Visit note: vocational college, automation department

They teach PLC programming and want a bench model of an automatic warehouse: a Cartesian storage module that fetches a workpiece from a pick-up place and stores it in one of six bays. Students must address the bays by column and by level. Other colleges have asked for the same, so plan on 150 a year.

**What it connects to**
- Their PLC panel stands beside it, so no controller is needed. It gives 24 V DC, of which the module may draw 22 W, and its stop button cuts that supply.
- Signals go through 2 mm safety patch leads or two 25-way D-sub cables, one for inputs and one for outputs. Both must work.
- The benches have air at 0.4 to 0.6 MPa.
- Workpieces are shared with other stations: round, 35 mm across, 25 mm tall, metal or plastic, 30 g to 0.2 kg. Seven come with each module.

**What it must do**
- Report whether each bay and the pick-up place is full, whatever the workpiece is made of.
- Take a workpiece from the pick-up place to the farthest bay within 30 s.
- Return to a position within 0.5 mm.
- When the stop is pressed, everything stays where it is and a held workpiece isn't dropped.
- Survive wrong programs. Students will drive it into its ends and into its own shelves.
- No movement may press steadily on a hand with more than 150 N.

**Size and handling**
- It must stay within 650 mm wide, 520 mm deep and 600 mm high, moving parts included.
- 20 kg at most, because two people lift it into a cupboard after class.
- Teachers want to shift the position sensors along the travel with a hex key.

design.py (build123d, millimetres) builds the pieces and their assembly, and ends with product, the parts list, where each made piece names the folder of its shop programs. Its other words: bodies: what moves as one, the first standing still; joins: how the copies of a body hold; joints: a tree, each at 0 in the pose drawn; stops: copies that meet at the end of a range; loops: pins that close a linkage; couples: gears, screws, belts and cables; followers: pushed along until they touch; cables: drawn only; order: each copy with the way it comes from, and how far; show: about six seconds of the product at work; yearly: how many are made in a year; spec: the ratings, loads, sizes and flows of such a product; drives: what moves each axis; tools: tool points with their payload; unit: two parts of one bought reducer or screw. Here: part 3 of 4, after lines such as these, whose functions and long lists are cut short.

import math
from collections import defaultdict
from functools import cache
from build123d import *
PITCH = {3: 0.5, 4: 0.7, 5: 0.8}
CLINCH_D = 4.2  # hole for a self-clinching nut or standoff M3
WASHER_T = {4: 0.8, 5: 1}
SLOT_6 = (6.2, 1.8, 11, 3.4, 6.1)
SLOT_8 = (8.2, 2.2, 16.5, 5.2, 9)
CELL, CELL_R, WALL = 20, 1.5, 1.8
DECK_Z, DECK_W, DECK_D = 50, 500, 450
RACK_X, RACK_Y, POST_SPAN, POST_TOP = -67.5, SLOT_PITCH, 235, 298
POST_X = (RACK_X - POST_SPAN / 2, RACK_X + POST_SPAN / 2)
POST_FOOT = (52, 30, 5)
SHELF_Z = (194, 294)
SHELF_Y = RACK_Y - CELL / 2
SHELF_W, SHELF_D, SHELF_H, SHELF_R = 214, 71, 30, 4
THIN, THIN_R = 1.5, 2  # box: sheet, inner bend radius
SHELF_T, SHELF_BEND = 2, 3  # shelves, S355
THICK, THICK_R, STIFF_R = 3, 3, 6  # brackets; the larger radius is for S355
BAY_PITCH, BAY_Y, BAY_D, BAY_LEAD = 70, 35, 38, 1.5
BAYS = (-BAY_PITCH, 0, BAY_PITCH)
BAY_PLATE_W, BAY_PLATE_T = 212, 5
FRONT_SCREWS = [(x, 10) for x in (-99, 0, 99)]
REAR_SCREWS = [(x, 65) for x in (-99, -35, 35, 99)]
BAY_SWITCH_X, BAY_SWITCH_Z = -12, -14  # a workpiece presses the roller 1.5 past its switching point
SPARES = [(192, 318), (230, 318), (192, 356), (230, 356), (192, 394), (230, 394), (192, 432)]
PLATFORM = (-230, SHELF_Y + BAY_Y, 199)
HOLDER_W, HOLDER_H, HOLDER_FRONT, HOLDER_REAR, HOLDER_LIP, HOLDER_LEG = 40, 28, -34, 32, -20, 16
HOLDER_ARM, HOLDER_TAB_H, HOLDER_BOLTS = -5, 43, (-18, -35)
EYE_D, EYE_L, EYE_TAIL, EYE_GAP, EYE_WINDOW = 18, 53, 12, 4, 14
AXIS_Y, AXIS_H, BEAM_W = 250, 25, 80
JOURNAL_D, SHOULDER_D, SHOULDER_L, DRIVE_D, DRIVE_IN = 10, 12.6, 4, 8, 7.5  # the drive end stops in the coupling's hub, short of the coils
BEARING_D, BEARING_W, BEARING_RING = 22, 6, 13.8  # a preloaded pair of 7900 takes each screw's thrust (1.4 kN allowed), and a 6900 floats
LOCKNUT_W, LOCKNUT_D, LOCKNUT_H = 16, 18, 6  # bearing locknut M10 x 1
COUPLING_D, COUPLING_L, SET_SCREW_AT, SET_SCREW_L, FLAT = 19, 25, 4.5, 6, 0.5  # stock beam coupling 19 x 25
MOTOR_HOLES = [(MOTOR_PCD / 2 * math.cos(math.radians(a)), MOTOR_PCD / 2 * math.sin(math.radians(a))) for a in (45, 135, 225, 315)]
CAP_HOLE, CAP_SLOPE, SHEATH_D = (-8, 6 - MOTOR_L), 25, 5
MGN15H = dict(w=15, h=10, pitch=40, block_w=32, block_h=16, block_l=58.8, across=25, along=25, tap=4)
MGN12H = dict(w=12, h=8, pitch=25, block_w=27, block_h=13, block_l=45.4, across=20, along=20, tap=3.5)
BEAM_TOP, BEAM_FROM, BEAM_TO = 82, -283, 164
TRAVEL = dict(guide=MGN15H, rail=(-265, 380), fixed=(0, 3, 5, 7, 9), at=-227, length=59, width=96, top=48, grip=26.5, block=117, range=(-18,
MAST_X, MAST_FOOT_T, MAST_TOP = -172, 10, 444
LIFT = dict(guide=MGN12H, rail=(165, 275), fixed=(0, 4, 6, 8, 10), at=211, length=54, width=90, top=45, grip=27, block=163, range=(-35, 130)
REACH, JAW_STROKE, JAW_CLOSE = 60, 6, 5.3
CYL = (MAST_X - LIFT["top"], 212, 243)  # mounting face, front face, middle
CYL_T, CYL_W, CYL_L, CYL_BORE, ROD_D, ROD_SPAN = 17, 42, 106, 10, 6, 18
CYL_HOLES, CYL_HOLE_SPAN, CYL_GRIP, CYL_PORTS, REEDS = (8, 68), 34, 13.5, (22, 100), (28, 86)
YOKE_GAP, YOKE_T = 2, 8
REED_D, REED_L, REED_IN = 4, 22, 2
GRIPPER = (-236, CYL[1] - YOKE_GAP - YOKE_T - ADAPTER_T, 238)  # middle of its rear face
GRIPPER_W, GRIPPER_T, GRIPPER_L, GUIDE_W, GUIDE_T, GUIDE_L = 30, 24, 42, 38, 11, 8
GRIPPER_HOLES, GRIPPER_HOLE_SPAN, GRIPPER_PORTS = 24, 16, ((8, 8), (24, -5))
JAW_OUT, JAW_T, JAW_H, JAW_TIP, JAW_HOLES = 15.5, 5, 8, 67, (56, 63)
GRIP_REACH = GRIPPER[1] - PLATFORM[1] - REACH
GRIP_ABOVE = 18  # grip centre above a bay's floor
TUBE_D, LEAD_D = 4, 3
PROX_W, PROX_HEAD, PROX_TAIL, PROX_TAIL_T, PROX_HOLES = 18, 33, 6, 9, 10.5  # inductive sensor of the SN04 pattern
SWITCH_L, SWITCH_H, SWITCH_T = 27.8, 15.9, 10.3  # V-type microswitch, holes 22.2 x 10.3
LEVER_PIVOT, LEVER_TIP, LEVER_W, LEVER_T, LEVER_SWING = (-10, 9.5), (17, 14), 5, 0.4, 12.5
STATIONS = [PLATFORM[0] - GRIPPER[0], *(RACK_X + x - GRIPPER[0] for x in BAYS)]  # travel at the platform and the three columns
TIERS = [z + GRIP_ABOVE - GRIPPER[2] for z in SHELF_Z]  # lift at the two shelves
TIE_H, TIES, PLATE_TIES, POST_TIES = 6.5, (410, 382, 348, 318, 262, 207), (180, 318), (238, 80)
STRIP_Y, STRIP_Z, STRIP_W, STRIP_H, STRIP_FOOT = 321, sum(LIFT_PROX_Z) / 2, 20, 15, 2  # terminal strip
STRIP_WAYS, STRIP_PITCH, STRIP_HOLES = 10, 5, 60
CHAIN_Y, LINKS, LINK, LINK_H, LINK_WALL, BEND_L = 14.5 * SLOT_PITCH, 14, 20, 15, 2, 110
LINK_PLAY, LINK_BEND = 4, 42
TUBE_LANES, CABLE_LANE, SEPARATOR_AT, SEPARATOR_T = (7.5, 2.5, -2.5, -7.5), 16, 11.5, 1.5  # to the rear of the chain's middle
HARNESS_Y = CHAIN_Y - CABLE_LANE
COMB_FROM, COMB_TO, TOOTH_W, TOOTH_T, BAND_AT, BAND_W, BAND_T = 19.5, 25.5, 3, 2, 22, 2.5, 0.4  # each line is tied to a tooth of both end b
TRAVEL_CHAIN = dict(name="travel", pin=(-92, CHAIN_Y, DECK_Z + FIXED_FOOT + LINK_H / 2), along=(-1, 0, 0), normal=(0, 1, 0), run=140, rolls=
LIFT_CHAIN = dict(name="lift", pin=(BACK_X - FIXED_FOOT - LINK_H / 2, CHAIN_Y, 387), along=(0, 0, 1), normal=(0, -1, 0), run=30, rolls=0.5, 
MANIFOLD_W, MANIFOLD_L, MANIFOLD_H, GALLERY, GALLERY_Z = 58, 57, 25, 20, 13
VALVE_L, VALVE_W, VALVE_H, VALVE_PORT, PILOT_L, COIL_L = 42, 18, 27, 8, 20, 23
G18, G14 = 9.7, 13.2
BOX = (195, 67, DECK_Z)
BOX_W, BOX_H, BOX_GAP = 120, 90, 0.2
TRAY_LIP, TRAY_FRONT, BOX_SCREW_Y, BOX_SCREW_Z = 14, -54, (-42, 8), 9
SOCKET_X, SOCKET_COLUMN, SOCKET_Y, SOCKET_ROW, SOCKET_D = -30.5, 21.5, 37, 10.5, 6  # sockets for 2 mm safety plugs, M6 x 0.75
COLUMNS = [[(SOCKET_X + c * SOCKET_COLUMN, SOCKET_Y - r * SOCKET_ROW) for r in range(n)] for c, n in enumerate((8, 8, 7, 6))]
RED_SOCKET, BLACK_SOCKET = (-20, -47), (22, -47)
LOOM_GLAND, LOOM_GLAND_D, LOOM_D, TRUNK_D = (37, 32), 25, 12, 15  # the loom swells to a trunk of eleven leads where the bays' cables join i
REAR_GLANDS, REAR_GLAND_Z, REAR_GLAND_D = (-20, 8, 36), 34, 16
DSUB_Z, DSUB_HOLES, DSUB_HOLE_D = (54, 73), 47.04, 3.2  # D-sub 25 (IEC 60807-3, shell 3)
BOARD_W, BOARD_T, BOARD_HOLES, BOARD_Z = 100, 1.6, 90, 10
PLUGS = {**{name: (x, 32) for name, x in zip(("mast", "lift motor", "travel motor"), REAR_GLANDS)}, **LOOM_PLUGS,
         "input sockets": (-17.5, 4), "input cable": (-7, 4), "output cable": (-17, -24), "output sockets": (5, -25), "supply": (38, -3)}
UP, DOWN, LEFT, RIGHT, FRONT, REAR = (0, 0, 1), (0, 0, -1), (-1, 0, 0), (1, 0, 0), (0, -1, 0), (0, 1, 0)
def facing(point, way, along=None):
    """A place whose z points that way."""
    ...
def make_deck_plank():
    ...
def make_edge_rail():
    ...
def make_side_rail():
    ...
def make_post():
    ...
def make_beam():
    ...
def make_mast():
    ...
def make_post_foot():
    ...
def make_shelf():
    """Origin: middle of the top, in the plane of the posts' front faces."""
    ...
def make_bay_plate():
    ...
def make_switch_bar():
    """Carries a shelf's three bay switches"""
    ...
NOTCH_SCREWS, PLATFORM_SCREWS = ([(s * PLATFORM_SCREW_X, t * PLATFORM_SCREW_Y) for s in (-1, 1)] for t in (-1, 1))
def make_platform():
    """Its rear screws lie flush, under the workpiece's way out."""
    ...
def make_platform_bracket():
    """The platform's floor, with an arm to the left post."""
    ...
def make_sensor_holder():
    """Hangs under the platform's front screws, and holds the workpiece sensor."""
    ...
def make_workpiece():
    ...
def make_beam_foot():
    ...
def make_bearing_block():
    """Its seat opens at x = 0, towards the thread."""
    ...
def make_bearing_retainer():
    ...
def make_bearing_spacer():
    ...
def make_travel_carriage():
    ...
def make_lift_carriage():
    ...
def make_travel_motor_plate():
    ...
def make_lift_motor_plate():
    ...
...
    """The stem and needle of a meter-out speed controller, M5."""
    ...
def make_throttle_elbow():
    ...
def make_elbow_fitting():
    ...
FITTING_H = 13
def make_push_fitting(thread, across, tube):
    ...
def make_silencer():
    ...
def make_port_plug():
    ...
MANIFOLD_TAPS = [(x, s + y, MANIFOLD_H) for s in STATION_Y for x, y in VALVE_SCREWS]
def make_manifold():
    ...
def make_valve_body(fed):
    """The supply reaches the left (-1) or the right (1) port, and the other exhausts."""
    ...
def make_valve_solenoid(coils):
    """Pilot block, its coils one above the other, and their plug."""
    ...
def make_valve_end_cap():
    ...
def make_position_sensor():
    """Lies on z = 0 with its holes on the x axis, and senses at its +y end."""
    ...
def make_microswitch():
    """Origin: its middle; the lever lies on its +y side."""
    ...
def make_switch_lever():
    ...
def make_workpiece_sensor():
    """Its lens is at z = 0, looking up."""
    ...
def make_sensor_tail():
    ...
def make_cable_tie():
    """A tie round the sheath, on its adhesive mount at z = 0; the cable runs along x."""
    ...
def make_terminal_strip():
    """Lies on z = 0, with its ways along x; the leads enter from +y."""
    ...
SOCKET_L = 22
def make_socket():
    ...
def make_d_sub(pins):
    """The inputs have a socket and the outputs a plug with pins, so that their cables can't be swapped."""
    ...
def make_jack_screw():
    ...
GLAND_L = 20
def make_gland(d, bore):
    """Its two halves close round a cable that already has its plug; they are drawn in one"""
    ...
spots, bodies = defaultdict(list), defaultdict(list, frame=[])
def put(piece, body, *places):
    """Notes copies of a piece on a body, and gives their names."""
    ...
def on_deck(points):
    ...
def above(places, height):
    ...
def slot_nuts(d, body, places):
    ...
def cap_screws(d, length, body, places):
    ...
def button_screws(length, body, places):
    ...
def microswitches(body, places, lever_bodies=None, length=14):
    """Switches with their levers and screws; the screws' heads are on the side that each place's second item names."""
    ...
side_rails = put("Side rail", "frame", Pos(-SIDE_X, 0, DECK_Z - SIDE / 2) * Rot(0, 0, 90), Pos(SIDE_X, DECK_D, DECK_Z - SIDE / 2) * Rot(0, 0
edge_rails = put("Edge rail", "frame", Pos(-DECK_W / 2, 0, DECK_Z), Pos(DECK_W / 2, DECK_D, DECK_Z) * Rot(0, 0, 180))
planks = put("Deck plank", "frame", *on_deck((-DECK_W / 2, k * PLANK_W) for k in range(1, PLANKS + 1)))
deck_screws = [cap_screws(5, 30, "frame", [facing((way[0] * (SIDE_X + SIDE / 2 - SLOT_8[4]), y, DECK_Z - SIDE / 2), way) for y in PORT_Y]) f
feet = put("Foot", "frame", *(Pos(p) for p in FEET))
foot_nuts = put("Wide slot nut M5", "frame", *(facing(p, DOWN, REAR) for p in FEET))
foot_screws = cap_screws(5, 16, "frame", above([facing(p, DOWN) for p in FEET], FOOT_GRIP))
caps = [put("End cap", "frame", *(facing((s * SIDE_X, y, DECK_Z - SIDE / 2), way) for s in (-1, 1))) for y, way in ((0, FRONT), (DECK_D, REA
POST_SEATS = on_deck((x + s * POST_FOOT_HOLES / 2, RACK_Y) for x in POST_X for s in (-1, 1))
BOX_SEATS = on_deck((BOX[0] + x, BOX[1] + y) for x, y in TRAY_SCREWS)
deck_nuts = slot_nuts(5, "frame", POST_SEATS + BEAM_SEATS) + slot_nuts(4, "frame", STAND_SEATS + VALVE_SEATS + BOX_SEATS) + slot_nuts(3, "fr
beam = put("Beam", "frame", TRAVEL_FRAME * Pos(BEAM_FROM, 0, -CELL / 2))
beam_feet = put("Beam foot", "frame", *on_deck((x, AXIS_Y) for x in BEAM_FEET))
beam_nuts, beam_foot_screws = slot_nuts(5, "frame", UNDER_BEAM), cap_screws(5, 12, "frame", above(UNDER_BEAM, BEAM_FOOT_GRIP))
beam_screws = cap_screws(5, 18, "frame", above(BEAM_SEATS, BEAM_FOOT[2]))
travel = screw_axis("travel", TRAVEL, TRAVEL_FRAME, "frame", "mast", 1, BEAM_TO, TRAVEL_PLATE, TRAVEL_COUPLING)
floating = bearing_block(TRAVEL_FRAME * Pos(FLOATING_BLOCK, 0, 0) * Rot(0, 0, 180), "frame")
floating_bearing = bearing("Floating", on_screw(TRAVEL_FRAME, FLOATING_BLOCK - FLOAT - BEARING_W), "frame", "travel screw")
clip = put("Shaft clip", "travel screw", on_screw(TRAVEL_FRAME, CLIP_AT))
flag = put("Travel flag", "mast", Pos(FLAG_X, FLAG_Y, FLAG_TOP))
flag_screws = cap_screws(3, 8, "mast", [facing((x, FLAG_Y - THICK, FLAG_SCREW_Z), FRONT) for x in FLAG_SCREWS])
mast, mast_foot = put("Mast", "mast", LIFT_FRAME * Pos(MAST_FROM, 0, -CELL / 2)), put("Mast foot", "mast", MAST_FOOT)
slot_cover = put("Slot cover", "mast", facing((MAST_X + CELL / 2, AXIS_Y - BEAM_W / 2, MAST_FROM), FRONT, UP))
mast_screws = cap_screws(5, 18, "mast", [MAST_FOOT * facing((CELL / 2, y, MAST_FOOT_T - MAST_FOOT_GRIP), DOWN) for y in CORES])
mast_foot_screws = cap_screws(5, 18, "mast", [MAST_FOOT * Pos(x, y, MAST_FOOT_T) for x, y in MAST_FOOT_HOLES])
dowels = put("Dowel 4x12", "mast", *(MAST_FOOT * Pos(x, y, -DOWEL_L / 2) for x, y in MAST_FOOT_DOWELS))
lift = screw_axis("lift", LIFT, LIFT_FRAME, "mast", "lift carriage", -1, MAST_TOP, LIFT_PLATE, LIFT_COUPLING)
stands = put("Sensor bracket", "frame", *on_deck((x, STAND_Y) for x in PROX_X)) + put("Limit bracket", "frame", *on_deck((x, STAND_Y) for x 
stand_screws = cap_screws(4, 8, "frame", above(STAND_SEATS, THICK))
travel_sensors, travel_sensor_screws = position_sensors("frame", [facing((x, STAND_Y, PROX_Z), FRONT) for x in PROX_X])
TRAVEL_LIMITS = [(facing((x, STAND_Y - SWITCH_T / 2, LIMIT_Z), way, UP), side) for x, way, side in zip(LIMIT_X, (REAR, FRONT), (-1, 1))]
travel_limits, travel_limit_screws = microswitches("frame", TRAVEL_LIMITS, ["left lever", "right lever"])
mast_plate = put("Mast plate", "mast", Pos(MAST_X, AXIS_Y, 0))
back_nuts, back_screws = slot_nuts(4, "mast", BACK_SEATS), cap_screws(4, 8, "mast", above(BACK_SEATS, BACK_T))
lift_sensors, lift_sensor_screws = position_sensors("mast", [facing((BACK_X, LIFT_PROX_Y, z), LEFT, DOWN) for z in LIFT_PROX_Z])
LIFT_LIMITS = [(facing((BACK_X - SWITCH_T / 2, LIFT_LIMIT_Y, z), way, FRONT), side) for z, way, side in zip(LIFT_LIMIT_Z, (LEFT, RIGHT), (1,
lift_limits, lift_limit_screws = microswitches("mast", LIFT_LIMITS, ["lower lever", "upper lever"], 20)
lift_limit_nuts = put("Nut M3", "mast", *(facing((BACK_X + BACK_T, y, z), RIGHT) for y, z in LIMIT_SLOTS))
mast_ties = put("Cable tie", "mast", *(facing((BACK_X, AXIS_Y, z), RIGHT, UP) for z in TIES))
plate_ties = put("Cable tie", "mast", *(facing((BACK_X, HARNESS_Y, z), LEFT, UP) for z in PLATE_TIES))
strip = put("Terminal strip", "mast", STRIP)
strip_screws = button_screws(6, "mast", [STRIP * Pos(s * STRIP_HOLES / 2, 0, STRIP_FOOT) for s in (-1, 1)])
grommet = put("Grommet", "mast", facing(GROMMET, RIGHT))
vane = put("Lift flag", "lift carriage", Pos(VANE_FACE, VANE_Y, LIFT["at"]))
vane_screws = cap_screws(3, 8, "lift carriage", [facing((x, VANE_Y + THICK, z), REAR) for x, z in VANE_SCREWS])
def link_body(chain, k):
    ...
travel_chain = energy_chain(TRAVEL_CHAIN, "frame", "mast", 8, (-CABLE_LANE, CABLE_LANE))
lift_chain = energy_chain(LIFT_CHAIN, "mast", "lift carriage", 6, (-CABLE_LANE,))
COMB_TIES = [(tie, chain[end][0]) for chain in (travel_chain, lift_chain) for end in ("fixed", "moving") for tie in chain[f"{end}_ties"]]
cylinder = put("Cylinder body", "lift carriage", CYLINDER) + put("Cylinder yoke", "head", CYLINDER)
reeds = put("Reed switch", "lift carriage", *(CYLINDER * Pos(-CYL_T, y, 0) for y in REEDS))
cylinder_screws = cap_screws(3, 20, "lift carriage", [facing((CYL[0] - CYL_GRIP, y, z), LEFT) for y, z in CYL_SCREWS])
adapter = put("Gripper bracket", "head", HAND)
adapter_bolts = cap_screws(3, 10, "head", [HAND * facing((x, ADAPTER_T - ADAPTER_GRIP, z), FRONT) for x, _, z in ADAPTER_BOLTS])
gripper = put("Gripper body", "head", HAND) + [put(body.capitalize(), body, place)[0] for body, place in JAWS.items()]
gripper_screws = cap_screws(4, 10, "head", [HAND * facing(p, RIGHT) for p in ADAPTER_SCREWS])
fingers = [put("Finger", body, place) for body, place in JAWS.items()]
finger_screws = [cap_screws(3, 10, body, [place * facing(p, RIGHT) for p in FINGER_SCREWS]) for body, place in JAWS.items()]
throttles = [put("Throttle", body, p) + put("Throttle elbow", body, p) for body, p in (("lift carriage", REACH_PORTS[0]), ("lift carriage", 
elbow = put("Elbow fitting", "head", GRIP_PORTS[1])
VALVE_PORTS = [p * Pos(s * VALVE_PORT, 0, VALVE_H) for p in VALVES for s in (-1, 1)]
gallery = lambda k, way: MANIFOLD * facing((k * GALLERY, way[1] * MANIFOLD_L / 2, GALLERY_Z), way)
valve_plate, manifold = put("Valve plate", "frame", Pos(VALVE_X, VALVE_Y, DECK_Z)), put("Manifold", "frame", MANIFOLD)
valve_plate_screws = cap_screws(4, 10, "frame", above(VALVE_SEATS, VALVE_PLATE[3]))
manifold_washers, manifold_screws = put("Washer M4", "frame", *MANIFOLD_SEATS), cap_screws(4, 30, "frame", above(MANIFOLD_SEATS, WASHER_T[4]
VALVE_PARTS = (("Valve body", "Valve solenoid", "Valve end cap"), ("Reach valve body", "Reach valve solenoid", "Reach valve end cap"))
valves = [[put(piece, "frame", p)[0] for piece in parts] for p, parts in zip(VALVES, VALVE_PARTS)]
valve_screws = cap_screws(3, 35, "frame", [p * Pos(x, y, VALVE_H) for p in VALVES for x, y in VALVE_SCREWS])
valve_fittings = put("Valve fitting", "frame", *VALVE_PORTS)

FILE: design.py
front_ports = put("Silencer", "frame", gallery(-1, FRONT), gallery(1, FRONT)) + put("Port plug", "frame", gallery(0, FRONT))
rear_ports = put("Port plug", "frame", gallery(-1, REAR), gallery(1, REAR)) + put("Air inlet", "frame", gallery(0, REAR))

# Rack and platform
SHELF_SEATS = [[facing((x, SHELF_Y, z - SHELF_H / 2), FRONT, UP) for x in POST_X] for z in SHELF_Z]
HOLDER_SEATS = [facing((POST_X[0] - CELL / 2, RACK_Y, PLATFORM[2] + z), LEFT, UP) for z in HOLDER_BOLTS]
posts = put("Post", "frame", *(facing((x, RACK_Y, DECK_Z + POST_FOOT[2]), LEFT, UP) for x in POST_X))
post_feet = put("Post foot", "frame", *on_deck((x, RACK_Y) for x in POST_X))
post_screws = put("Countersunk screw M5x16", "frame", *(facing((x, RACK_Y, DECK_Z), DOWN) for x in POST_X))
post_washers = put("Washer M5", "frame", *above(POST_SEATS, POST_FOOT[2]))
post_foot_screws = cap_screws(5, 12, "frame", above(POST_SEATS, POST_FOOT[2] + WASHER_T[5]))
post_nuts = slot_nuts(5, "frame", SHELF_SEATS[0] + SHELF_SEATS[1] + HOLDER_SEATS)
post_ties = put("Cable tie", "frame", *(facing((POST_X[1], RACK_Y + CELL / 2, z), REAR, UP) for z in POST_TIES))

def tier(z, seats):
    shelf = Pos(RACK_X, SHELF_Y, z)
    switches, switch_screws = microswitches("frame", [(shelf * facing((x + BAY_SWITCH_X, BAY_Y, BAY_SWITCH_Z), FRONT), 1) for x in BAYS])
    return dict(shelf=put("Shelf", "frame", shelf), plate=put("Bay plate", "frame", shelf), bar=put("Switch bar", "frame", shelf), switches=switches, switch_screws=switch_screws,
                plate_screws=cap_screws(3, 10, "frame", [shelf * Pos(x, y, BAY_PLATE_T) for x, y in FRONT_SCREWS + REAR_SCREWS]),
                nuts=put("Nut M3", "frame", *(shelf * facing((x, y, -SHELF_T), DOWN) for x, y in FRONT_SCREWS)),
                washers=put("Washer M5", "frame", *above(seats, SHELF_T)), screws=cap_screws(5, 8, "frame", above(seats, SHELF_T + WASHER_T[5])))


tiers = [tier(z, seats) for z, seats in zip(SHELF_Z, SHELF_SEATS)]
STATION, EYE_NUT_H = Pos(PLATFORM), 5
platform, holder, eye_holder = (put(piece, "frame", STATION) for piece in ("Platform", "Platform bracket", "Sensor holder"))
platform_screws = [put(piece, "frame", *(STATION * Pos(x, y, BAY_PLATE_T) for x, y in row)) for piece, row in (("Countersunk screw M3x8", PLATFORM_SCREWS), ("Cap screw M3x12", NOTCH_SCREWS))]
holder_screws = cap_screws(5, 8, "frame", above(HOLDER_SEATS, THICK))
eye = put("Workpiece sensor", "frame", STATION * Pos(0, 0, -EYE_GAP)) + put("Sensor tail", "frame", STATION * Pos(0, 0, -EYE_GAP))
eye_nuts = put("Sensor nut", "frame", *(STATION * Pos(0, 0, z - HOLDER_H) for z in (THICK, -EYE_NUT_H)))
workpieces = put("Metal workpiece", "frame", *on_deck(SPARES[:4])) + put("Plastic workpiece", "frame", *on_deck(SPARES[4:]))

# Junction box
CASE, PANEL = Pos(BOX), Pos(BOX) * Pos(0, 0, BOX_H)
tray, cover, panel = put("Box tray", "frame", CASE), put("Box cover", "frame", CASE), put("Socket panel", "frame", PANEL)
tray_screws = cap_screws(4, 8, "frame", above(BOX_SEATS, THIN))
standoffs = put("Standoff M3x10", "frame", *(CASE * Pos(p) for p in BOARD_SCREWS))
tray_nuts = [put("Clinch nut M3", "frame", *(CASE * facing((-way[0] * (TRAY_SIDE - THIN), y, BOX_SCREW_Z), way) for y in BOX_SCREW_Y)) for way in (RIGHT, LEFT)]
cover_nuts = put("Clinch nut M3", "frame", *(PANEL * facing((x, y, -THIN), DOWN) for x, y in PANEL_HOLES))
board = put("Relay board", "frame", CASE * Pos(0, 0, BOARD_Z))
board_screws = button_screws(6, "frame", [CASE * Pos(x, y, BOARD_Z + BOARD_T) for x, y in BOARD_SCREWS])
cover_screws = [button_screws(6, "frame", [CASE * facing((way[0] * HALF, y, BOX_SCREW_Z), way) for y in BOX_SCREW_Y]) for way in (LEFT, RIGHT)]
panel_screws = button_screws(6, "frame", [PANEL * Pos(x, y, THIN) for x, y in PANEL_HOLES])
sockets = [name for piece, points in (("Input socket", sum(COLUMNS[:3], [])), ("Output socket", COLUMNS[3]), ("Plus socket", [RED_SOCKET]), ("Minus socket", [BLACK_SOCKET]))
           for name in put(piece, "frame", *(PANEL * Pos(x, y, THIN) for x, y in points))]
socket_nuts = put("Socket nut", "frame", *(PANEL * facing((x, y, 0), DOWN) for x, y in SOCKETS))
d_subs = [put(piece, "frame", CASE * facing((0, HALF, z), REAR, LEFT))[0] for piece, z in zip(("D-sub socket", "D-sub plug"), DSUB_Z)]
jack_screws = put("Jack screw", "frame", *above([CASE * facing(p, REAR) for p in DSUB_SCREWS], 1))
jack_nuts = put("Nut M3", "frame", *(CASE * facing((x, y - THIN, z), FRONT) for x, y, z in DSUB_SCREWS))
glands = put("Cable gland", "frame", *(CASE * facing((x, HALF, REAR_GLAND_Z), REAR) for x in REAR_GLANDS))
gland_nuts = put("Gland nut", "frame", *(CASE * facing((x, HALF - THIN, REAR_GLAND_Z), FRONT) for x in REAR_GLANDS))
loom_gland = put("Loom gland", "frame", CASE * facing((-TRAY_SIDE, *LOOM_GLAND), LEFT))
loom_nut = put("Loom gland nut", "frame", CASE * facing((THIN - TRAY_SIDE, *LOOM_GLAND), RIGHT))

if __name__ == "__main__":
    def copies(piece, shape):
        return [place * shape for place in spots[piece]]

    assembly = Compound(children=[
        *copies("Side rail", make_side_rail()),  # Side rail
        *copies("Edge rail", make_edge_rail()),  # Edge rail
        *copies("Deck plank", make_deck_plank()),  # Deck plank
        *copies("Post", make_post()),  # Post
        *copies("Post foot", make_post_foot()),  # Post foot
        *copies("Shelf", make_shelf()),  # Shelf
        *copies("Bay plate", make_bay_plate()),  # Bay plate
        *copies("Switch bar", make_switch_bar()),  # Switch bar
        *copies("Platform", make_platform()),  # Platform
        *copies("Platform bracket", make_platform_bracket()),  # Platform bracket
        *copies("Sensor holder", make_sensor_holder()),  # Sensor holder
        *copies("Beam", make_beam()),  # Beam
        *copies("Beam foot", make_beam_foot()),  # Beam foot
        *copies("Bearing block", make_bearing_block()),  # Bearing block
        *copies("Bearing retainer", make_bearing_retainer()),  # Bearing retainer
        *copies("Bearing spacer", make_bearing_spacer()),  # Bearing spacer
        *copies("Travel carriage", make_travel_carriage()),  # Travel carriage
        *copies("Travel motor plate", make_travel_motor_plate()),  # Travel motor plate
        *copies("Travel flag", make_travel_flag()),  # Travel flag
        *copies("Sensor bracket", make_sensor_bracket()),  # Sensor bracket
        *copies("Limit bracket", make_limit_bracket()),  # Limit bracket
        *copies("Mast", make_mast()),  # Mast
        *copies("Mast foot", make_mast_foot()),  # Mast foot
        *copies("Mast plate", make_mast_plate()),  # Mast plate
        *copies("Lift carriage", make_lift_carriage()),  # Lift carriage
        *copies("Lift motor plate", make_lift_motor_plate()),  # Lift motor plate
        *copies("Lift flag", make_lift_flag()),  # Lift flag
        *copies("Gripper bracket", make_gripper_bracket()),  # Gripper bracket
        *copies("Finger", make_finger()),  # Finger
        *copies("Valve plate", make_valve_plate()),  # Valve plate
        *copies("Box tray", make_box_tray()),  # Box tray
        *copies("Box cover", make_box_cover()),  # Box cover
        *copies("Socket panel", make_socket_panel()),  # Socket panel
        *copies("Relay board", make_relay_board()),  # Relay board
        *copies("Metal workpiece", make_workpiece()),  # Metal workpiece
        *copies("Plastic workpiece", make_workpiece()),  # Plastic workpiece
        *copies("Travel ball screw", make_travel_screw()),  # Travel ball screw
        *copies("Lift ball screw", make_lift_screw()),  # Lift ball screw
        *copies("Travel rail", make_guide_rail(TRAVEL)),  # Travel rail
        *copies("Lift rail", make_guide_rail(LIFT)),  # Lift rail
        *copies("Travel guide block", make_guide_block(MGN15H)),  # Travel guide block
        *copies("Lift guide block", make_guide_block(MGN12H)),  # Lift guide block
        *copies("Bearing inner ring", make_ring(JOURNAL_D, BEARING_RING, BEARING_W)),  # Bearing inner ring
        *copies("Bearing outer ring", make_ring(BEARING_RING, BEARING_D, BEARING_W)),  # Bearing outer ring
        *copies("Floating inner ring", make_ring(JOURNAL_D, BEARING_RING, BEARING_W)),  # Floating inner ring
        *copies("Floating outer ring", make_ring(BEARING_RING, BEARING_D, BEARING_W)),  # Floating outer ring
        *copies("Ball nut", make_ball_nut()),  # Ball nut
        *copies("Coupling", make_coupling()),  # Coupling
        *copies("Gearmotor", make_gearmotor()),  # Gearmotor
        *copies("Motor shaft", make_motor_shaft()),  # Motor shaft
        *copies("Encoder", make_encoder()),  # Encoder
        *copies("Motor cap", make_motor_cap()),  # Motor cap
        *copies("Buffer", make_buffer()),  # Buffer
        *copies("Grommet", make_grommet()),  # Grommet
        *copies("Shaft clip", make_shaft_clip()),  # Shaft clip
        *copies("Chain link", make_chain_link()),  # Chain link
        *copies("Chain fixed end", make_chain_fixed_end()),  # Chain fixed end
        *copies("Chain moving end", make_chain_moving_end()),  # Chain moving end
        *copies("Tube tie", make_comb_tie(TUBE_D)),  # Tube tie
        *copies("Lead tie", make_comb_tie(SHEATH_D)),  # Lead tie
        *copies("Slot cover", make_slot_cover()),  # Slot cover
        *copies("Cylinder body", make_cylinder_body()),  # Cylinder body
        *copies("Cylinder yoke", make_cylinder_yoke()),  # Cylinder yoke
        *copies("Reed switch", make_reed_switch()),  # Reed switch
        *copies("Gripper body", make_gripper_body()),  # Gripper body
        *copies("Left jaw", make_gripper_jaw()),  # Left jaw
        *copies("Right jaw", make_gripper_jaw()),  # Right jaw
        *copies("Throttle", make_throttle()),  # Throttle
        *copies("Throttle elbow", make_throttle_elbow()),  # Throttle elbow
        *copies("Elbow fitting", make_elbow_fitting()),  # Elbow fitting
        *copies("Manifold", make_manifold()),  # Manifold
        *copies("Valve body", make_valve_body(-1)),  # Valve body
        *copies("Valve solenoid", make_valve_solenoid(2)),  # Valve solenoid
        *copies("Valve end cap", make_valve_end_cap()),  # Valve end cap
        *copies("Reach valve body", make_valve_body(1)),  # Reach valve body
        *copies("Reach valve solenoid", make_valve_solenoid(2)),  # Reach valve solenoid
        *copies("Reach valve end cap", make_valve_end_cap()),  # Reach valve end cap
        *copies("Silencer", make_silencer()),  # Silencer
        *copies("Port plug", make_port_plug()),  # Port plug
        *copies("Position sensor", make_position_sensor()),  # Position sensor
        *copies("Microswitch", make_microswitch()),  # Microswitch
        *copies("Switch lever", make_switch_lever()),  # Switch lever
        *copies("Workpiece sensor", make_workpiece_sensor()),  # Workpiece sensor
        *copies("Sensor tail", make_sensor_tail()),  # Sensor tail
        *copies("Terminal strip", make_terminal_strip()),  # Terminal strip
        *copies("Cable tie", make_cable_tie()),  # Cable tie
        *copies("Jack screw", make_jack_screw()),  # Jack screw
        *copies("End cap", make_end_cap()),  # End cap
        *copies("Foot", make_foot()),  # Foot
        *copies("Valve fitting", make_push_fitting(G18, 11, TUBE_D)),  # Valve fitting
        *copies("Air inlet", make_push_fitting(G14, 14, 6)),  # Air inlet
        *copies("Sensor nut", make_nut(EYE_D, 24, EYE_NUT_H)),  # Sensor nut
        *copies("Input socket", make_socket()),  # Input socket
        *copies("Output socket", make_socket()),  # Output socket
        *copies("Plus socket", make_socket()),  # Plus socket
        *copies("Minus socket", make_socket()),  # Minus socket
        *copies("Socket nut", make_ring(SOCKET_D, 9, 3)),  # Socket nut
        *copies("D-sub socket", make_d_sub(False)),  # D-sub socket
        *copies("D-sub plug", make_d_sub(True)),  # D-sub plug
        *copies("Cable gland", make_gland(REAR_GLAND_D, SHEATH_D + 0.4)),  # Cable gland
        *copies("Gland nut", make_nut(REAR_GLAND_D, 20, 5)),  # Gland nut
        *copies("Loom gland", make_gland(LOOM_GLAND_D, TRUNK_D + 0.6)),  # Loom gland
        *copies("Loom gland nut", make_nut(LOOM_GLAND_D, 30, 5.5)),  # Loom gland nut
        *copies("Standoff M3x10", make_ring(3, CLINCH_D, BOARD_Z)),  # Standoff M3x10
        *copies("Locknut M10", make_locknut()),  # Locknut M10
        *copies("Clinch nut M3", make_clinch_nut()),  # Clinch nut M3
        *copies("Nut M3", make_nut(3, 5.5, 2.4)),  # Nut M3
        *copies("Washer M4", make_ring(4.3, 9, WASHER_T[4])),  # Washer M4
        *copies("Washer M5", make_ring(5.3, 10, WASHER_T[5])),  # Washer M5
        *copies("Dowel 4x12", make_dowel()),  # Dowel 4x12
        *copies("Set screw M4x6", make_set_screw()),  # Set screw M4x6
        *copies("Wide slot nut M5", make_slot_nut(5, SLOT_8)),  # Wide slot nut M5
        *copies("Slot nut M3", make_slot_nut(3)),  # Slot nut M3
        *copies("Slot nut M4", make_slot_nut(4)),  # Slot nut M4
        *copies("Slot nut M5", make_slot_nut(5)),  # Slot nut M5
        *copies("Countersunk screw M3x8", make_countersunk_screw(3, 8)),  # Countersunk screw M3x8
        *copies("Countersunk screw M5x16", make_countersunk_screw(5, 16)),  # Countersunk screw M5x16
        *copies("Button screw M3x6", make_button_screw(6)),  # Button screw M3x6
        *copies("Button screw M3x8", make_button_screw(8)),  # Button screw M3x8
        *copies("Button screw M3x12", make_button_screw(12)),  # Button screw M3x12
        *copies("Cap screw M3x8", make_cap_screw(3, 8)),  # Cap screw M3x8
        *copies("Cap screw M3x10", make_cap_screw(3, 10)),  # Cap screw M3x10
        *copies("Cap screw M3x12", make_cap_screw(3, 12)),  # Cap screw M3x12
        *copies("Cap screw M3x14", make_cap_screw(3, 14)),  # Cap screw M3x14
        *copies("Cap screw M3x20", make_cap_screw(3, 20)),  # Cap screw M3x20
        *copies("Cap screw M3x30", make_cap_screw(3, 30)),  # Cap screw M3x30
        *copies("Cap screw M3x35", make_cap_screw(3, 35)),  # Cap screw M3x35
        *copies("Cap screw M4x8", make_cap_screw(4, 8)),  # Cap screw M4x8
        *copies("Cap screw M4x10", make_cap_screw(4, 10)),  # Cap screw M4x10
        *copies("Cap screw M4x30", make_cap_screw(4, 30)),  # Cap screw M4x30
        *copies("Cap screw M5x8", make_cap_screw(5, 8)),  # Cap screw M5x8
        *copies("Cap screw M5x12", make_cap_screw(5, 12)),  # Cap screw M5x12
        *copies("Cap screw M5x16", make_cap_screw(5, 16)),  # Cap screw M5x16
        *copies("Cap screw M5x18", make_cap_screw(5, 18)),  # Cap screw M5x18
        *copies("Cap screw M5x30", make_cap_screw(5, 30)),  # Cap screw M5x30
        *copies("Cap screw M5x35", make_cap_screw(5, 35)),  # Cap screw M5x35
    ])


# ---------------------------------------------------------------- pieces

YEARLY = 150
SILVER, BLACK, WHITE, GREY = "aluminium", "black anodised", "#f1f1ef paint", "#cdd1d3 paint"
EXTRUSION, PLATE, SHEET = "aluminium 6063-T6", "aluminium 6061-T6", "steel DC01"


def made(material, finish, *names):
    return {name: {"folder": name.lower().replace(" ", "_"), "material": material, "finish": finish} for name in names}


def bought(name, material, finish, grams, threads=(), **more):
    return {"bought": name, "material": material, "finish": finish, "grams": grams, **({"threads": list(threads)} if threads else {}), **more}


def threads(d, pitch, depth, way, *points, male=False):
    return [{"male": male, "d": d, "pitch": pitch, "from": list(p), "to": list(Vector(p) + Vector(way) * depth)} for p in points]


ORIGIN = (0, 0, 0)
SCREW_SET, MOTOR = "rolled ball screw SFU1605 with flanged nut, ends machined", "geared DC motor 37 mm, 24 V 18 W, 30:1, 330 rpm, central shaft, with Hall encoder"
CHAIN, CYLINDER_UNIT = "energy chain 10 x 40 R28 with separators, and end brackets with tie combs", "twin-rod pneumatic cylinder 10 x 60 with piston magnet"
GRIPPER_UNIT = "parallel pneumatic gripper, cylinder bore 16, stroke 12, jaws in step as by a rack"
THROTTLE = "meter-out speed controller M5 for 4 mm tube"
THRUST_BEARING = "angular contact ball bearing 7900, 10 x 22 x 6, sealed, matched for a preloaded pair"
REACH_VALVE = "5/3 closed-centre solenoid valve, 18 mm, two coils 24 V 1 W at one end"
VALVE, SWITCH, EYE = "5/2 solenoid valve without spring, 18 mm, two coils 24 V 1 W at one end", "roller-lever microswitch, V size, 1 A, operating force 0.08 N", "diffuse photoelectric sensor M18 24 V NPN"
socket = lambda colour, paint: bought(f"2 mm safety socket, {colour}", "PA6", f"{paint} plastic", 1.5, threads(SOCKET_D, 0.75, 9, DOWN, ORIGIN, male=True))
slot_nut = lambda d, slot, size: bought(f"roll-in T-slot nut M{d} with sprung ball, slot {size}", "steel", "zinc steel", size / 3, threads(d, PITCH[d], slot[4] - 1.6, DOWN, (0, 0, -0.8)))
pieces = {
    **made(EXTRUSION, SILVER, "Side rail", "Edge rail", "Deck plank", "Post", "Beam", "Mast", "Switch bar"),
    **made(PLATE, SILVER, "Post foot", "Valve plate", "Gripper bracket", "Finger", "Metal workpiece"),
    **made(PLATE, BLACK, "Beam foot", "Bearing block", "Travel carriage", "Lift carriage", "Travel motor plate", "Lift motor plate", "Mast foot"),
    **made("aluminium 5052-H32", SILVER, "Mast plate"),
    **made("structural steel S355", WHITE, "Shelf", "Platform bracket", "Sensor bracket", "Limit bracket"),
    **made(SHEET, WHITE, "Sensor holder", "Travel flag"),
    **made(SHEET, GREY, "Box tray", "Box cover", "Socket panel"),
    **made(SHEET, "blackened steel", "Bearing retainer", "Lift flag"),
    **made("free-cutting steel 11SMnPb30", "blackened steel", "Bearing spacer"),
    **made("acetal (POM)", "white plastic", "Bay plate", "Platform", "Plastic workpiece"),
    **made("FR4", "green plastic", "Relay board"),
    "Travel ball screw": bought(SCREW_SET, "steel", "steel", 510, threads(JOURNAL_D, 1, LOCKNUT_H + 1.5, UP, (0, 0, TRAVEL["block"] + STACK - 1), male=True)),
    "Lift ball screw": bought(SCREW_SET, "steel", "steel", 335, threads(JOURNAL_D, 1, LOCKNUT_H + 1.5, DOWN, (0, 0, LIFT["block"] - STACK + 1), male=True)),
    "Ball nut": bought(SCREW_SET, "steel", "blackened steel", 180),
    "Travel rail": bought("linear guide MGN15H", "steel", "steel", 400),
    "Travel guide block": bought("linear guide MGN15H", "steel", "blackened steel", 92, threads(3, 0.5, MGN15H["tap"], DOWN, *block_taps(MGN15H))),
    "Lift rail": bought("linear guide MGN12H", "steel", "steel", 180),
    "Lift guide block": bought("linear guide MGN12H", "steel", "blackened steel", 54, threads(3, 0.5, MGN12H["tap"], DOWN, *block_taps(MGN12H))),
    "Bearing inner ring": bought(THRUST_BEARING, "steel", "steel", 3),
    "Bearing outer ring": bought(THRUST_BEARING, "steel", "steel", 6),
    "Floating inner ring": {"bought": "BEARING 6900"},
    "Floating outer ring": {"bought": "BEARING 6900"},
    "Coupling": bought("helical beam coupling 19 x 25, bores 8 and 6, with set screws", "aluminium", SILVER, 14,
                       [t for z, way, d in SET_SCREWS for t in threads(4, PITCH[4], (COUPLING_D - d) / 2, way, Vector(0, 0, z) + Vector(way) * d / 2)]),
    "Gearmotor": bought(MOTOR, "steel", "zinc steel", 185, threads(3, 0.5, 5.5, DOWN, *((x, y, 0) for x, y in MOTOR_HOLES))),
    "Motor shaft": bought(MOTOR, "steel", "steel", 7),
    "Encoder": bought(MOTOR, "FR4", "green plastic", 5),
    "Motor cap": bought(MOTOR, "PVC", "black plastic", 8),
    "Buffer": bought("urethane buffer 12.7 x 9.5 with steel seat", "TPU", "black plastic", 2),
    "Grommet": bought("grommet for a 10 hole in 3 mm sheet", "rubber", "black rubber", 0.5),
    "Shaft clip": {"bought": "DIN6799 8"},
    "Chain link": bought(CHAIN, "PA6-GF30", "#18181b plastic", 6),
    "Chain fixed end": bought(CHAIN, "PA6-GF30", "#18181b plastic", 6),
    "Chain moving end": bought(CHAIN, "PA6-GF30", "#18181b plastic", 10),
    "Tube tie": bought("cable tie 2.5 x 60", "PA6", "black plastic", 0.1, flexible=True),
    "Lead tie": bought("cable tie 2.5 x 80", "PA6", "black plastic", 0.1, flexible=True),
    "Slot cover": bought("flush cover strip for slot 6, cut to length", "aluminium", SILVER, 8),
    "Cylinder body": bought(CYLINDER_UNIT, "aluminium", SILVER, 160, threads(5, 0.8, PORT_L, DOWN, *((-CYL_T / 2, y, CYL_W / 2) for y in CYL_PORTS))),
    "Cylinder yoke": bought(CYLINDER_UNIT, "steel", "steel", 65, threads(3, 0.5, YOKE_T, REAR, *((-CYL_T / 2, -YOKE_GAP - YOKE_T, s * CYL_HOLE_SPAN / 2) for s in (-1, 1)))),
    "Reed switch": bought("reed switch CS1-J 24 V, with its groove clamp", "PA6", "black plastic", 3),
    "Gripper body": bought(GRIPPER_UNIT, "aluminium", "#655a55 paint", 95, threads(4, 0.7, 5, LEFT, *((GRIPPER_W / 2, y, z) for _, y, z in ADAPTER_SCREWS))
                           + threads(5, 0.8, PORT_L, RIGHT, *((-GRIPPER_W / 2, -y, z) for y, z in GRIPPER_PORTS))),
    **{name: bought(GRIPPER_UNIT, "steel", "steel", 12, threads(3, 0.5, JAW_T, LEFT, *((JAW_OUT, -y, 0) for y in JAW_HOLES))) for name in ("Left jaw", "Right jaw")},
    "Throttle": bought(THROTTLE, "brass", "nickel", 6, threads(5, 0.8, 3.5, DOWN, ORIGIN, male=True)),
    "Throttle elbow": bought(THROTTLE, "PBT", "#3b3836 plastic", 2),
    "Elbow fitting": bought("push-in elbow M5 for 4 mm tube", "PBT", "#9a9290 plastic", 4, threads(5, 0.8, 3.5, DOWN, ORIGIN, male=True)),
    "Manifold": bought("manifold for 18 mm valves, two stations", "aluminium", SILVER, 150, threads(3, 0.5, 9, DOWN, *MANIFOLD_TAPS)
                       + [t for s in (-1, 1) for t in threads(G14, 1.337, 8, (0, -s, 0), *((k * GALLERY, s * MANIFOLD_L / 2, GALLERY_Z) for k in (-1, 0, 1)))]),
    **{parts[0]: bought(unit, "aluminium", "#c4c4c4 paint", 50, threads(G18, 0.907, 7, DOWN, *((s * VALVE_PORT, 0, VALVE_H) for s in (-1, 1)))) for parts, unit in zip(VALVE_PARTS, (VALVE, REACH_VALVE))},
    **{name: bought(unit, "PA6-GF30", "#1a1a1a plastic", grams) for parts, unit in zip(VALVE_PARTS, (VALVE, REACH_VALVE)) for name, grams in zip(parts[1:], (62, 5))},
    "Valve fitting": bought("push-in fitting G1/8 for 4 mm tube", "brass", "nickel", 7, threads(G18, 0.907, 5, DOWN, ORIGIN, male=True)),
    "Air inlet": bought("push-in fitting G1/4 for 6 mm tube", "brass", "nickel", 13, threads(G14, 1.337, 5, DOWN, ORIGIN, male=True)),
    "Silencer": bought("sintered silencer G1/4", "brass", "brass", 11, threads(G14, 1.337, 6, DOWN, ORIGIN, male=True)),
    "Port plug": bought("hexagon plug G1/4", "brass", "brass", 13, threads(G14, 1.337, 6, DOWN, ORIGIN, male=True)),
    "Position sensor": bought("inductive proximity sensor SN04-N 24 V, range 4 mm", "ABS", "#d5362b plastic", 25),
    "Microswitch": bought(SWITCH, "PBT", "#5e1518 plastic", 6),
    "Switch lever": bought(SWITCH, "stainless steel", "steel", 0.6),
    "Workpiece sensor": bought(EYE, "ABS", "#f2a40c plastic", 22, threads(EYE_D, 1, EYE_L, DOWN, ORIGIN, male=True)),
    "Sensor tail": bought(EYE, "ABS", "#b9bbc0 plastic", 4),
    "Sensor nut": bought("sensor nut M18 x 1", "ABS", "black plastic", 1.5, threads(EYE_D, 1, EYE_NUT_H, UP, ORIGIN)),
    "Terminal strip": bought("terminal strip, 10 ways at 5 mm, with fixing flanges", "PA6", "grey plastic", 20),
    "Cable tie": bought("cable tie on adhesive mount", "PA6", "white plastic", 0.5),
    "Input socket": socket("green", "#3f9c6c"),
    "Output socket": socket("yellow", "#dcd930"),
    "Plus socket": socket("red", "#d43c48"),
    "Minus socket": socket("black", "#151515"),
    "Socket nut": bought("slotted round nut M6 x 0.75", "brass", "nickel", 0.8, threads(SOCKET_D, 0.75, 3, UP, ORIGIN)),
    "D-sub socket": bought("D-sub socket, 25 poles, 3 A", "steel", "zinc steel", 12),
    "D-sub plug": bought("D-sub plug, 25 poles, 3 A", "steel", "zinc steel", 11),
    "Jack screw": bought("D-sub jack screw M3", "brass", "nickel", 1, threads(3, 0.5, 5, DOWN, ORIGIN, male=True)),
    "Cable gland": bought("split cable gland M16 x 1.5", "PA6", "black plastic", 6, threads(REAR_GLAND_D, 1.5, 8, DOWN, ORIGIN, male=True)),
    "Gland nut": bought("gland locknut M16 x 1.5", "PA6", "black plastic", 1, threads(REAR_GLAND_D, 1.5, 5, UP, ORIGIN)),

    "Loom gland": bought("split cable gland M25 x 1.5", "PA6", "black plastic", 12, threads(LOOM_GLAND_D, 1.5, 8, DOWN, ORIGIN, male=True)),
    "Loom gland nut": bought("gland locknut M25 x 1.5", "PA6", "black plastic", 2, threads(LOOM_GLAND_D, 1.5, 5.5, UP, ORIGIN)),
    "End cap": bought("end cap for 30 x 30 profile", "PA6", "#bdbdbb plastic", 4),
    "Foot": bought("rubber foot 30 x 20 with steel washer", "rubber", "black rubber", 12),
    "Standoff M3x10": {"bought": "STANDOFF M3x10"},
    "Locknut M10": bought("thin bearing locknut M10 x 1, with set screw", "steel", "blackened steel", 7, threads(JOURNAL_D, 1, LOCKNUT_H, UP, ORIGIN)),
    "Clinch nut M3": {"bought": "CLINCH M3"},
    "Nut M3": {"bought": "ISO4032 M3"},
    "Washer M4": {"bought": "ISO7089 M4"},
    "Washer M5": {"bought": "ISO7089 M5"},
    "Dowel 4x12": {"bought": "ISO2338 4x12"},
    "Wide slot nut M5": slot_nut(5, SLOT_8, 8),
    **{f"Slot nut M{d}": slot_nut(d, SLOT_6, 6) for d in (3, 4, 5)},
    **{name: {"bought": f"{standard} {name.split()[-1]}", "finish": "blackened steel" if kind == "Set" else "stainless steel"}
       for kind, standard in (("Cap", "ISO4762"), ("Button", "ISO7380"), ("Countersunk", "ISO10642"), ("Set", "ISO4026")) for name in spots if name.startswith(f"{kind} screw")},
}

# ---------------------------------------------------------------- joints


def joint(name, kind, on, moves, at, axis, span=None, **more):
    return {"name": name, "type": kind, "on": on, "moves": moves, "at": list(at), "axis": list(axis), **({"range": list(span)} if span else {}), **more}


def pin_name(chain, k):
    return f"{chain['name']} chain pin {k + 1}"


def chain_joints(chain, body):
    pins = chain_pins(chain)
    return [joint(pin_name(chain, k), "hinge", link_body(chain, k - 1) if k else body, link_body(chain, k), pins[k].position, chain["normal"], (-LINK_PLAY - bend, LINK_BEND - bend), limp=True)
            for k, bend in enumerate(chain_bends(chain, 0))]


LEVERS = list(zip(("left", "right", "lower", "upper"), ("frame", "frame", "mast", "mast"), TRAVEL_LIMITS + LIFT_LIMITS, travel_limits + lift_limits, flag * 2 + vane * 2))
GRIP_CENTRE = [GRIPPER[0], GRIPPER[1] - GRIP_REACH, GRIPPER[2]]
JAW_AT = [GRIPPER[0], GRIPPER[1] - GRIPPER_L - GUIDE_L / 2, GRIPPER[2]]
joints = [
    joint("travel", "slide", "frame", "mast", (TRAVEL["at"] + TRAVEL["length"] / 2, AXIS_Y, BEAM_TOP + AXIS_H), RIGHT, TRAVEL["range"]),
    joint("lift", "slide", "mast", "lift carriage", (MAST_X - AXIS_H, AXIS_Y, LIFT["at"] + LIFT["length"] / 2), UP, LIFT["range"]),
    joint("reach", "slide", "lift carriage", "head", (CYL[0] - CYL_T / 2, CYL[1], CYL[2]), FRONT, (0, REACH)),
    joint("grip", "slide", "head", "left jaw", JAW_AT, RIGHT, (0, JAW_STROKE)),
    joint("second jaw", "slide", "head", "right jaw", JAW_AT, LEFT, (0, JAW_STROKE)),
    joint("travel screw", "hinge", "frame", "travel screw", (TRAVEL["block"], AXIS_Y, BEAM_TOP + AXIS_H), RIGHT),
    joint("lift screw", "hinge", "mast", "lift screw", (MAST_X - AXIS_H, AXIS_Y, LIFT["block"]), UP),
    *(joint(f"{end} limit", "hinge", on, f"{end} lever", (place * Pos(LEVER_PIVOT)).position, Plane(place).z_dir, (-LEVER_SWING, 0)) for end, on, (place, _), _, _ in LEVERS),
    *chain_joints(TRAVEL_CHAIN, "frame"),
    *chain_joints(LIFT_CHAIN, "mast"),
]

# ---------------------------------------------------------------- order of assembly


def step(copies, way=None, travel=40):
    return {"put": list(copies), **({"from": list(way), "travel": travel} if way else {})}


def group(name, steps, way, travel):
    return [{"group": name, "steps": steps}, step([f"@{name}"], way, travel)]


def axis_steps(name, axis, along, up, way, profile, others):
    """The profile with its guides, and the ball screw with its carriage and fixed bearing. The front rail is the datum; the rear one
    hangs on its two end screws until the carriage has been run along it."""
    back = lambda sign: [sign * c for c in along]
    last = axis["rail_screws"][1 - len(axis["rail_screws"]) // 2:-1]
    guides = [step(profile), step(axis["nuts"] + axis["fixed"]["nuts"] + others, along, 480), *(step(unit, up) for unit in axis["guides"]),
              step([screw for screw in axis["rail_screws"] if screw not in last], up), step(axis["buffers"], up), step(axis["buffer_screws"], up)]
    support = [step(axis["fixed"]["block"]), *(step(unit, back(-way)) for unit in axis["bearings"]), step(axis["retainer"], back(-way)), step(axis["retainer_screws"], back(-way))]
    screw = [step(axis["screw"]), step(axis["carriage"], back(-1), 140), step(axis["nut_screws"], along, 25), *group(f"{name} support", support, back(way), 50),
             step(axis["spacer"], back(way)), step(axis["locknut"], back(way))]
    return guides, screw, step(last, up, 50)


def motor_steps(name, axis, along, up):
    """The set screws and the motor's screws go in with thread lock. Two half shells, a fitter's tool, hold the coupling's hubs
    in line while the plate's screws are tightened; the motor's hub is fastened after that, with the coils at their free length."""
    back = [-c for c in along]
    return [step(axis["coupling"], along), step(axis["set_screws"][0], FRONT, 15), step(axis["set_screws"][1], up, 15),
            *group(f"{name} motor", [step(axis["plate"]), step(axis["motor"], along), step(axis["motor_screws"], back)], along, 40), step(axis["plate_screws"], along),
            step(axis["set_screws"][2], FRONT, 15), step(axis["set_screws"][3], up, 15)]


def shelf_steps(name, t):
    bar = [step(t["bar"]), *(step(unit, FRONT) for unit in t["switches"]), step(t["switch_screws"], FRONT)]
    shelf = [step(t["shelf"]), *group(f"{name} switches", bar, DOWN, 50), step(t["plate"], UP), step(t["plate_screws"], UP), step(t["nuts"], DOWN, 15)]
    return [*group(name, shelf, FRONT, 110), step(t["washers"], FRONT), step(t["screws"], FRONT)]


beam_guides, travel_screw, travel_aligned = axis_steps("travel", travel, RIGHT, UP, 1, beam, floating["nuts"] + beam_nuts)
mast_guides, lift_screw, lift_aligned = axis_steps("lift", lift, UP, LEFT, -1, mast, back_nuts)
order = [
    step(side_rails[:1]), *(step([copy], RIGHT) for copy in (edge_rails[0], *planks, edge_rails[1])), step(deck_screws[0], LEFT), step(deck_nuts, RIGHT, 520),
    step(side_rails[1:], RIGHT), step(deck_screws[1], RIGHT), step(foot_nuts, FRONT, 460), step(feet, DOWN), step(foot_screws, DOWN), step(caps[0], FRONT), step(caps[1], REAR),
    step(stands, UP), step(stand_screws, UP), step(travel_sensors, FRONT), *(step(unit, FRONT) for unit in travel_limits), step(travel_sensor_screws + travel_limit_screws, FRONT),
    step(travel_chain["fixed"], UP), step(travel_chain["fixed_screws"], UP),
    *group("beam", [*beam_guides, step(beam_feet, DOWN), step(beam_foot_screws, DOWN)], UP, 100), step(beam_screws, UP),
    *group("travel screw", [*travel_screw, step(floating_bearing, LEFT), step(clip, UP, 20), step(floating["block"], LEFT), step(flag, FRONT), step(flag_screws, FRONT, 15)], UP, 80),
    step(travel["carriage_screws"], UP, 50), travel_aligned, step(travel["fixed"]["screws"] + floating["screws"], UP, 50), *motor_steps("travel", travel, RIGHT, UP), step(dowels, UP),
    *group("mast", [*mast_guides, step(mast_foot, DOWN), step(mast_screws, DOWN), step(slot_cover, UP, 310)], UP, 60), step(mast_foot_screws, UP),
    *group("lift screw", lift_screw, LEFT, 80), step(lift["carriage_screws"], LEFT, 50), lift_aligned, step(lift["fixed"]["screws"], LEFT, 50), *motor_steps("lift", lift, UP, LEFT),
    step(vane, REAR), step(vane_screws, REAR), step(lift_chain["moving"], LEFT), step(lift_chain["moving_screws"], LEFT),
    *group("mast plate", [step(mast_plate), step(travel_chain["moving"], UP), step(travel_chain["moving_screws"], UP, 20), step(lift_chain["fixed"], LEFT), step(lift_chain["fixed_screws"], LEFT),
                          step(lift_sensors, LEFT), *(step(unit, LEFT) for unit in lift_limits), step(lift_sensor_screws + lift_limit_screws, LEFT), step(lift_limit_nuts, RIGHT),
                          step(strip, LEFT), step(strip_screws, LEFT), step(plate_ties, LEFT), step(grommet, RIGHT, 15)], RIGHT, 90),
    step(back_screws, RIGHT), step(mast_ties, RIGHT),
    *({"put": [link], "in_place": "opened"} for link in travel_chain["links"] + lift_chain["links"]),  # a chain comes made up, and is snapped onto its two brackets
    *({"put": [tie], "in_place": "tied"} for tie, _ in COMB_TIES),
    *group("cylinder", [step(cylinder), step(reeds, REAR, 100)], LEFT, 40), step(cylinder_screws, LEFT), step(throttles[0], UP), step(throttles[1], UP), step(adapter, FRONT), step(adapter_bolts, FRONT, 45),
    step(gripper, LEFT), step(gripper_screws, RIGHT), step(elbow, LEFT), step(throttles[2], LEFT),
    step(fingers[0], LEFT), step(finger_screws[0], LEFT), step(fingers[1], RIGHT), step(finger_screws[1], RIGHT),
    step(valve_plate, UP), step(valve_plate_screws, UP),
    *group("valves", [step(manifold), step(front_ports, FRONT), step(rear_ports, REAR), *(step(unit, UP) for unit in valves), step(valve_screws, UP), step(valve_fittings, UP)], UP, 60),
    step(manifold_washers, UP), step(manifold_screws, UP),
    *(s for k in (0, 1) for s in group(f"post {k + 1}", [step([posts[k]]), step([post_feet[k]], DOWN), step([post_screws[k]], DOWN)], UP, 60)),
    step(post_washers, UP), step(post_foot_screws, UP), step(post_nuts, UP, 160), *shelf_steps("lower shelf", tiers[0]), *shelf_steps("upper shelf", tiers[1]),
    *group("platform", [step(eye_holder), step(eye_nuts[:1], UP), step(eye, DOWN, 70), step(eye_nuts[1:], DOWN, 50), step(holder, UP, 60), step(platform, UP), step(sum(platform_screws, []), UP)], FRONT, 110),
    step(holder_screws, LEFT, 60), step(post_ties, REAR, 15),
    *group("tray", [step(tray), step(tray_nuts[0], RIGHT, 10), step(tray_nuts[1], LEFT, 10), step(standoffs, DOWN), step(loom_gland, LEFT), step(loom_nut, RIGHT),
                    step(glands, REAR), step(gland_nuts, FRONT), step(d_subs, REAR), step(jack_screws, REAR), step(jack_nuts, FRONT, 15)], UP, 100),
    step(tray_screws, UP), step(board, UP, 100), step(board_screws, UP, 20),
    *group("cover", [step(cover), step(cover_nuts, DOWN, 10)], UP, 120), step(cover_screws[0], LEFT, 15), step(cover_screws[1], RIGHT, 15),
    *group("panel", [step(panel), step(sockets, UP), step(socket_nuts, DOWN)], UP, 50), step(panel_screws, UP), step(workpieces, UP),
]



def glide(start, end, seconds):
    """Moves both screw axes; the chains roll along, half a link at a time."""
    shares = sorted({1, *(round((k * LINK - a) / (b - a), 6) for a, b in zip(start, end) for k in range(-2, 14) if min(a, b) < k * LINK < max(a, b))})
    steps = []
    for before, share in zip([0, *shares], shares):
        move = {}
        for chain, a, b in zip((TRAVEL_CHAIN, LIFT_CHAIN), start, end):
            move[chain["name"]] = position = round(a + (b - a) * share, 3)
            bends = zip(chain_bends(chain, position), chain_bends(chain, 0))
            move.update({pin_name(chain, k): round(now - drawn, 3) for k, (now, drawn) in enumerate(bends) if k not in (0, chain["free"])})
        steps.append({"move": move, "seconds": round(seconds * (share - before), 3), "steady": True})
    return steps


HOP = 15  # lifts a workpiece out of its bay, and 10 clear of the plate
PICK, STORE = (STATIONS[0], PLATFORM[2] + GRIP_ABOVE - GRIPPER[2]), (STATIONS[3], TIERS[1])
PICKED, OVER = (PICK[0], PICK[1] + HOP), (STORE[0], STORE[1] + HOP)
show = [*glide((0, 0), PICK, 0.5), {"move": {"reach": REACH}, "seconds": 0.6}, {"move": {"grip": JAW_CLOSE}, "seconds": 0.3}, *glide(PICK, PICKED, 0.4), {"move": {"reach": 0}, "seconds": 0.6},
        *glide(PICKED, OVER, 2.6), {"move": {"reach": REACH}, "seconds": 0.6}, *glide(OVER, STORE, 0.4), {"move": {"grip": 0}, "seconds": 0.3}, {"move": {"reach": 0}, "seconds": 0.6}]

# ---------------------------------------------------------------- cables and tubes


def cable(d, finish, *route):
    """Through points (x, y, z) or (x, y, z, direction); a body's name holds for the points that follow it."""
    body, stops = "frame", []
    for item in route:
        if isinstance(item, str):
            body = item
        else:
            stops.append((body, Vector(item[:3]), item[3:]))
    legs = [Vector(), *((b[1] - a[1]).normalized() for a, b in zip(stops, stops[1:])), Vector()]
    ways = [Vector(given[0]) if given else before + after for (_, _, given), before, after in zip(stops, legs, legs[1:])]
    ways = [Vector(way.X, way.Y) if point.Z < DECK_Z + d / 2 + 2.5 else way for (_, point, _), way in zip(stops, ways)]  # level where it lies on the deck
    return {"d": d, "finish": finish, "through": [[body, [round(v, 2) for v in point], [round(v, 3) for v in way.normalized()]] for (body, point, _), way in zip(stops, ways)]}


def stop(place, x, y, z, way=RIGHT):
    """A point and a direction given in a piece's own coordinates."""
    point = (place * Pos(x, y, z)).position
    return *point, (place * Pos(x, y, z) * Pos(way)).position - point


def in_chain(chain, body, slider, lane):
    """From the fixed end's comb, link by link, to the moving end's; the lane lies this far to the rear of the chain's middle."""
    pins, across = chain_pins(chain), lane * chain["normal"][1]
    spans = [(body, pins[0], -COMB_TO), (body, pins[0], -LINK / 2), *((link_body(chain, k), pins[k], LINK / 2) for k in range(LINKS)), (slider, pins[-1], LINK / 2), (slider, pins[-1], COMB_TO)]
    return [item for owner, pin, x in spans for item in (owner, stop(pin, x, 0, across))]


def riser(x, y):
    """A quarter circle from the travel chain's moving end, up the mast plate."""
    start = chain_pins(TRAVEL_CHAIN)[-1].position + Vector(COMB_TO, 0, 0)
    r = x - start.X
    return [(start.X + r * math.sin(a), y, start.Z + r * (1 - math.cos(a)), (math.cos(a), 0, math.sin(a))) for a in map(math.radians, (45, 90))]


def at_plug(name, way, x=0, y=0):
    return BOX[0] + PLUGS[name][0] + x, BOX[1] + PLUGS[name][1] + y, DECK_Z + BOARD_Z + BOARD_T + 2, way


def out_of_box(name):
    x, z = BOX[0] + PLUGS[name][0], DECK_Z + REAR_GLAND_Z
    return at_plug(name, UP), (x, BOX[1] + PLUGS[name][1] + 6, z - 6), (x, BOX[1] + HALF - 7, z, REAR), (x, BOX[1] + HALF + GLAND_L, z, REAR)


def into_cap(motor):
    cap, slope = spots["Motor cap"][motor], math.radians(CAP_SLOPE)
    return [stop(cap, CAP_HOLE[0] + s * math.cos(slope), 0, CAP_HOLE[1] - s * math.sin(slope), (-math.cos(slope), 0, math.sin(slope))) for s in (16, 1)]


GLAND_AT = (BOX[0] - TRAY_SIDE, BOX[1] + LOOM_GLAND[0], DECK_Z + LOOM_GLAND[1])
LOOM = [(-235, 147, 56), (-175, 152, 56), (-95, 136, 56), (-10, 130, 56), (30, 129, 57.5), (GLAND_AT[0] - GLAND_L, *GLAND_AT[1:], RIGHT), (GLAND_AT[0] + 8, *GLAND_AT[1:], RIGHT)]


def on_loom(x):
    a, b = next((a, b) for a, b in zip(LOOM, LOOM[1:]) if b[0] >= x)
    return tuple(Vector(a[:3]) + (Vector(b[:3]) - Vector(a[:3])) * (x - a[0]) / (b[0] - a[0]))


def out_of_loom(k, name):
    """A lead's cores, from the end of the trunk to their own plug; the far plugs' lie on top."""
    across, up = (k // 6 - 0.5) * 5 + k % 2 * 2.2 - 1.1, (k % 6 - 2.5) * 2.2
    x, y, z = LOOM[-1][:3]
    return cable(2, GREY_LEAD, (x, y + across, z + up, RIGHT), (x + 10 + across, y - 10, z + up, FRONT), at_plug(name, DOWN))


def terminals(switch):
    return stop(spots["Microswitch"][switch], 0, -SWITCH_H / 2 - 3.5, 0, FRONT)


def sensor_lead(sensor):
    return stop(spots["Position sensor"][sensor], 0, 2 - PROX_TAIL, PROX_TAIL_T / 2, FRONT)


def air_line(k, *ending):
    """From a valve's port behind the rack, under the beam and through both chains to the head."""
    (x, y, z), a, lane = VALVE_PORTS[k].position, (k - 1.5) * (TUBE_D + 0.2), TUBE_LANES[k]
    return cable(TUBE_D, PALE, (x, y, z + 5, UP), (x, y, z + FITTING_H + 4, UP), (-135, 98 + a, 163 - 4 * (k % 2)), (-40 + 2 * a, 104 + a, 153), (37, 116 + a, 126 + 1.2 * a), (135, 143 + a, 92 + a),
                 (165 - a, 186, 68), (156 - a, 240, 52.5), (122 - a, 300 - a / 2, 52.2), (20, CHAIN_Y + lane, 52.2, LEFT), *in_chain(TRAVEL_CHAIN, "frame", "mast", lane),
                 *riser(RISER_X, CHAIN_Y + lane), *in_chain(LIFT_CHAIN, "mast", "lift carriage", lane), *ending)


def into_port(place, reach=BANJO_L, height=BANJO_Z):
    return stop(place, reach + 1, 0, height, LEFT), stop(place, reach - 8, 0, height, LEFT)


def up_to(port):
    return stop(port, BANJO_L + TUBE_BEND, 0, BANJO_Z - TUBE_BEND, UP), *into_port(port)


def onto_strip(way, coming):
    """Off the run along the mast plate, and into that way of the terminal strip."""
    z, face = STRIP_Z + (way - (STRIP_WAYS + 1) / 2) * STRIP_PITCH, STRIP_Y + STRIP_W / 2
    return (HARNESS_X, HARNESS_Y, z - coming[2] * (HARNESS_Y - face), coming), (HARNESS_X, face, z, FRONT)


def reed_lead(k, *ending):
    run, way = (point[:3] for point in onto_strip(7 + k, DOWN))
    return cable(2.5, GREY_LEAD, "mast", (*way, REAR), (*run, UP), (*ABOVE_TIE, UP), *in_chain(LIFT_CHAIN, "mast", "lift carriage", 1.25 - 2.5 * k - CABLE_LANE), *ending,
                 (CYL[0] - CYL_T + REED_IN - k - 2 * (not k), CYL[1] + REEDS[k] + REED_L / 2, CYL[2], FRONT))


def socket_wire(d, finish, point, plug, x, y):
    """With a loop to the far side of the box, so that the panel can be laid beside it."""
    end, side = at_plug(plug, DOWN, x, y), math.copysign(1, -PLUGS[plug][0])
    loop = (BOX[0] + side * (HALF - 8), (BOX[1] + point[1] + end[1]) / 2, DECK_Z + 54, DOWN)
    return cable(d, finish, (BOX[0] + point[0], BOX[1] + point[1], DECK_Z + BOX_H + THIN - SOCKET_L + 1, DOWN), loop, (end[0] + side * 14, end[1], DECK_Z + 42, (-side, 0, 0)), end)
